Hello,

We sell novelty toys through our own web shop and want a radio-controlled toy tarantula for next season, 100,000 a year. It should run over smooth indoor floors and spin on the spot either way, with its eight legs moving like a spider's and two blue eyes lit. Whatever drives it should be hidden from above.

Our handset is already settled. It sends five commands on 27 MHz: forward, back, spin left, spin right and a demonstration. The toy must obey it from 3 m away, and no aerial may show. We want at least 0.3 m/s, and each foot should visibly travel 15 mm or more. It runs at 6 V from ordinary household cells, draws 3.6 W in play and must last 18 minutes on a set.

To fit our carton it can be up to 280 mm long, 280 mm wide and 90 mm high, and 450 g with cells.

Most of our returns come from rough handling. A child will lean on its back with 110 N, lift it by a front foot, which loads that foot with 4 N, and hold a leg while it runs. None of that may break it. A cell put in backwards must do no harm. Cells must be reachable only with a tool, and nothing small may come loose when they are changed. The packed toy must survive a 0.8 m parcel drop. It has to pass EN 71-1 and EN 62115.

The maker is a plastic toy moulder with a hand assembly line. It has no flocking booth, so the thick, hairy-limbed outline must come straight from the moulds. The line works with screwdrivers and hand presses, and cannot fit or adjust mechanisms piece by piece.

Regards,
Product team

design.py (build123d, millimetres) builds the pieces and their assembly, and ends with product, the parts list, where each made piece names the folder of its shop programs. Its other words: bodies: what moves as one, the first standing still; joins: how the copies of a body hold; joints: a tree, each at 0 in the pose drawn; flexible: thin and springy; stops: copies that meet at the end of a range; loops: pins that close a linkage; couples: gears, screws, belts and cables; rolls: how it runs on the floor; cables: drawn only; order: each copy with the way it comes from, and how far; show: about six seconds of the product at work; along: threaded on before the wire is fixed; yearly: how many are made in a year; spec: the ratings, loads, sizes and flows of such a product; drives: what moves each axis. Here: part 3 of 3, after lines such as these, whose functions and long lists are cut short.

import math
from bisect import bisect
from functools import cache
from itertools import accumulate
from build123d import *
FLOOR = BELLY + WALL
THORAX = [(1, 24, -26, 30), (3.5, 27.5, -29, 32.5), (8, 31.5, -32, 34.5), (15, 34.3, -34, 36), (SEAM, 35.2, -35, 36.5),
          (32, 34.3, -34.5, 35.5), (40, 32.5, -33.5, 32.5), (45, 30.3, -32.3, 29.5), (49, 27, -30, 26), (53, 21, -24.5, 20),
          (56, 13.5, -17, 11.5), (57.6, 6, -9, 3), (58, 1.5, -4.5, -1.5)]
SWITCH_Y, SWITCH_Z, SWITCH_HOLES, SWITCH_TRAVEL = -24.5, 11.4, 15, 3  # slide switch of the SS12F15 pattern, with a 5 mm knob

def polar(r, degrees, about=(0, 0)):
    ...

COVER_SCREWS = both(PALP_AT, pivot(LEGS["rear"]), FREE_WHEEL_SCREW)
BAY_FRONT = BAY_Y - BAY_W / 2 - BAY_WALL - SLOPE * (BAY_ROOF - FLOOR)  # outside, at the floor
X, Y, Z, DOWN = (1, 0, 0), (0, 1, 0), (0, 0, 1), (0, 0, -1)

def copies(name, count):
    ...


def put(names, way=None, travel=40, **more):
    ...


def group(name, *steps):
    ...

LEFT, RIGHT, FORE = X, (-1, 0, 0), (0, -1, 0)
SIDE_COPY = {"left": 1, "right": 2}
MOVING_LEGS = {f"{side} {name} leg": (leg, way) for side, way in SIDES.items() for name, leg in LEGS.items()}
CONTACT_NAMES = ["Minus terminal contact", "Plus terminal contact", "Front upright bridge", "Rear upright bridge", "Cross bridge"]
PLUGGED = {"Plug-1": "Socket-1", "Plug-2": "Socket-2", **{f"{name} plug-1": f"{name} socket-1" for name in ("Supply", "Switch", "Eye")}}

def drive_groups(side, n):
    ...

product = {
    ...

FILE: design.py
    "order": [
        # Gears, cam, forks and posts get a silicone grease as they go in
        *[step for side, n in SIDE_COPY.items() for step in drive_groups(side, n)],
        # Its wheel keeps the right axle in the right case, which goes on last, open side down, over the centre plate's dowels
        group("right case", put("Right gear case-1"), put("Axle bush-2", RIGHT, 10), put("@right axle", LEFT), put("@right wheel", RIGHT, 10)),
        group("gearbox", put("Left gear case-1"), put("Axle bush-1", LEFT, 10), put(copies("Gear pin", 4), RIGHT),
              *[put(name, RIGHT) for name in ("@left axle", "Idler gear-1", "Take-off gear-1", "@left motor", "Crown gear-1", "Cluster gear-1",
                                              "Centre plate-1", "Cluster gear-2", "Crown gear-2", "@right motor", "@right case")],
              put(["Case screw-1", "Case screw-3"], RIGHT), put("Motor capacitor-2", RIGHT, 10),
              put("Case screw-2", LEFT), put("Motor capacitor-1", LEFT, 10), put("@left wheel", LEFT, 10)),
        group("free wheel", put("Free wheel pin-1"), put("Free wheel-1", X, 15)),
        group("receiver", put("Receiver board-1"), put([*PLUGGED.values()], Z, 10)),
        group("eyes", put("Eye board-1"), put(copies("Eye lamp", 2), Z, 15)),
        group("door", put("Battery door-1"), put("Retaining washer-1", Z, 5)),
        put("Lower shell-1"),
        *[put(f"{name}-1", DOWN, 55) for name in CONTACT_NAMES],
        put("Pull ribbon-1", in_place="threaded"),
        put(["Door nut-1", "Cam pin-1", "Switch cap-1"], Z),
        put(["Switch-1", "Switch slider-1"], Z), put(copies("Switch screw", 2), Z),
        put("@free wheel", Z),
        put("Lower rocker-1", Z), put("Upper rocker-1", Z), put("Leg cam-1", Z),
        *[put(f"{name.capitalize()}-1", Z) for name in MOVING_LEGS],
        put(["Left palp-1", "Right palp-1"], Z),
        put("Mechanism cover-1", Z), put(copies("Cover screw", len(COVER_SCREWS)), Z),
        put("@gearbox", Z, 60), put(copies("Gearbox screw", 4), Z, 50),
        put("@eyes", Z, 20), put("Eye board screw-1", Z, 20),
        put("@receiver", Z, 20), put(copies("Receiver screw", 2), Z, 20), put([*PLUGGED], Z, 15),
        put("Upper shell-1", Z, 60), put(copies("Shell screw", 4), DOWN, 60),
        *[put(f"Cell-{n}", DOWN, 50) for n in (1, 4, 2, 3)],
        put("@door", (0, *polar(1, -30)), 25, turn={"at": (0, BAY_FRONT, FLOOR), "axis": X, "angle": -30}),
        put("Door screw-1", DOWN, 30),
    ],
    "show": [
        {"move": {"switch": SWITCH_TRAVEL}, "seconds": 0.2},
        {"move": {"switch": 0}, "seconds": 0.2},
        {"light": True, "seconds": 0.4},
        {"move": {"roll": 400}, "seconds": 2.2, "steady": True},
        {"move": {"roll": 130}, "seconds": 1.5},
        {"move": {"roll": 400}, "seconds": 1.5},
    ],
    "spec": {"size": [242, 250, 78], "grams": 382, "volts": 6, "watts": 3.6, "run_hours": 0.3,
             # A child leans on its back, and picks it up by a foot
             "loads": [{"on": "Upper shell-1", "newtons": 110, "way": DOWN, "at": (0, 0, THORAX[-1][0])},
                       {"on": "Left front leg-1", "newtons": 4, "way": Z}]},
}
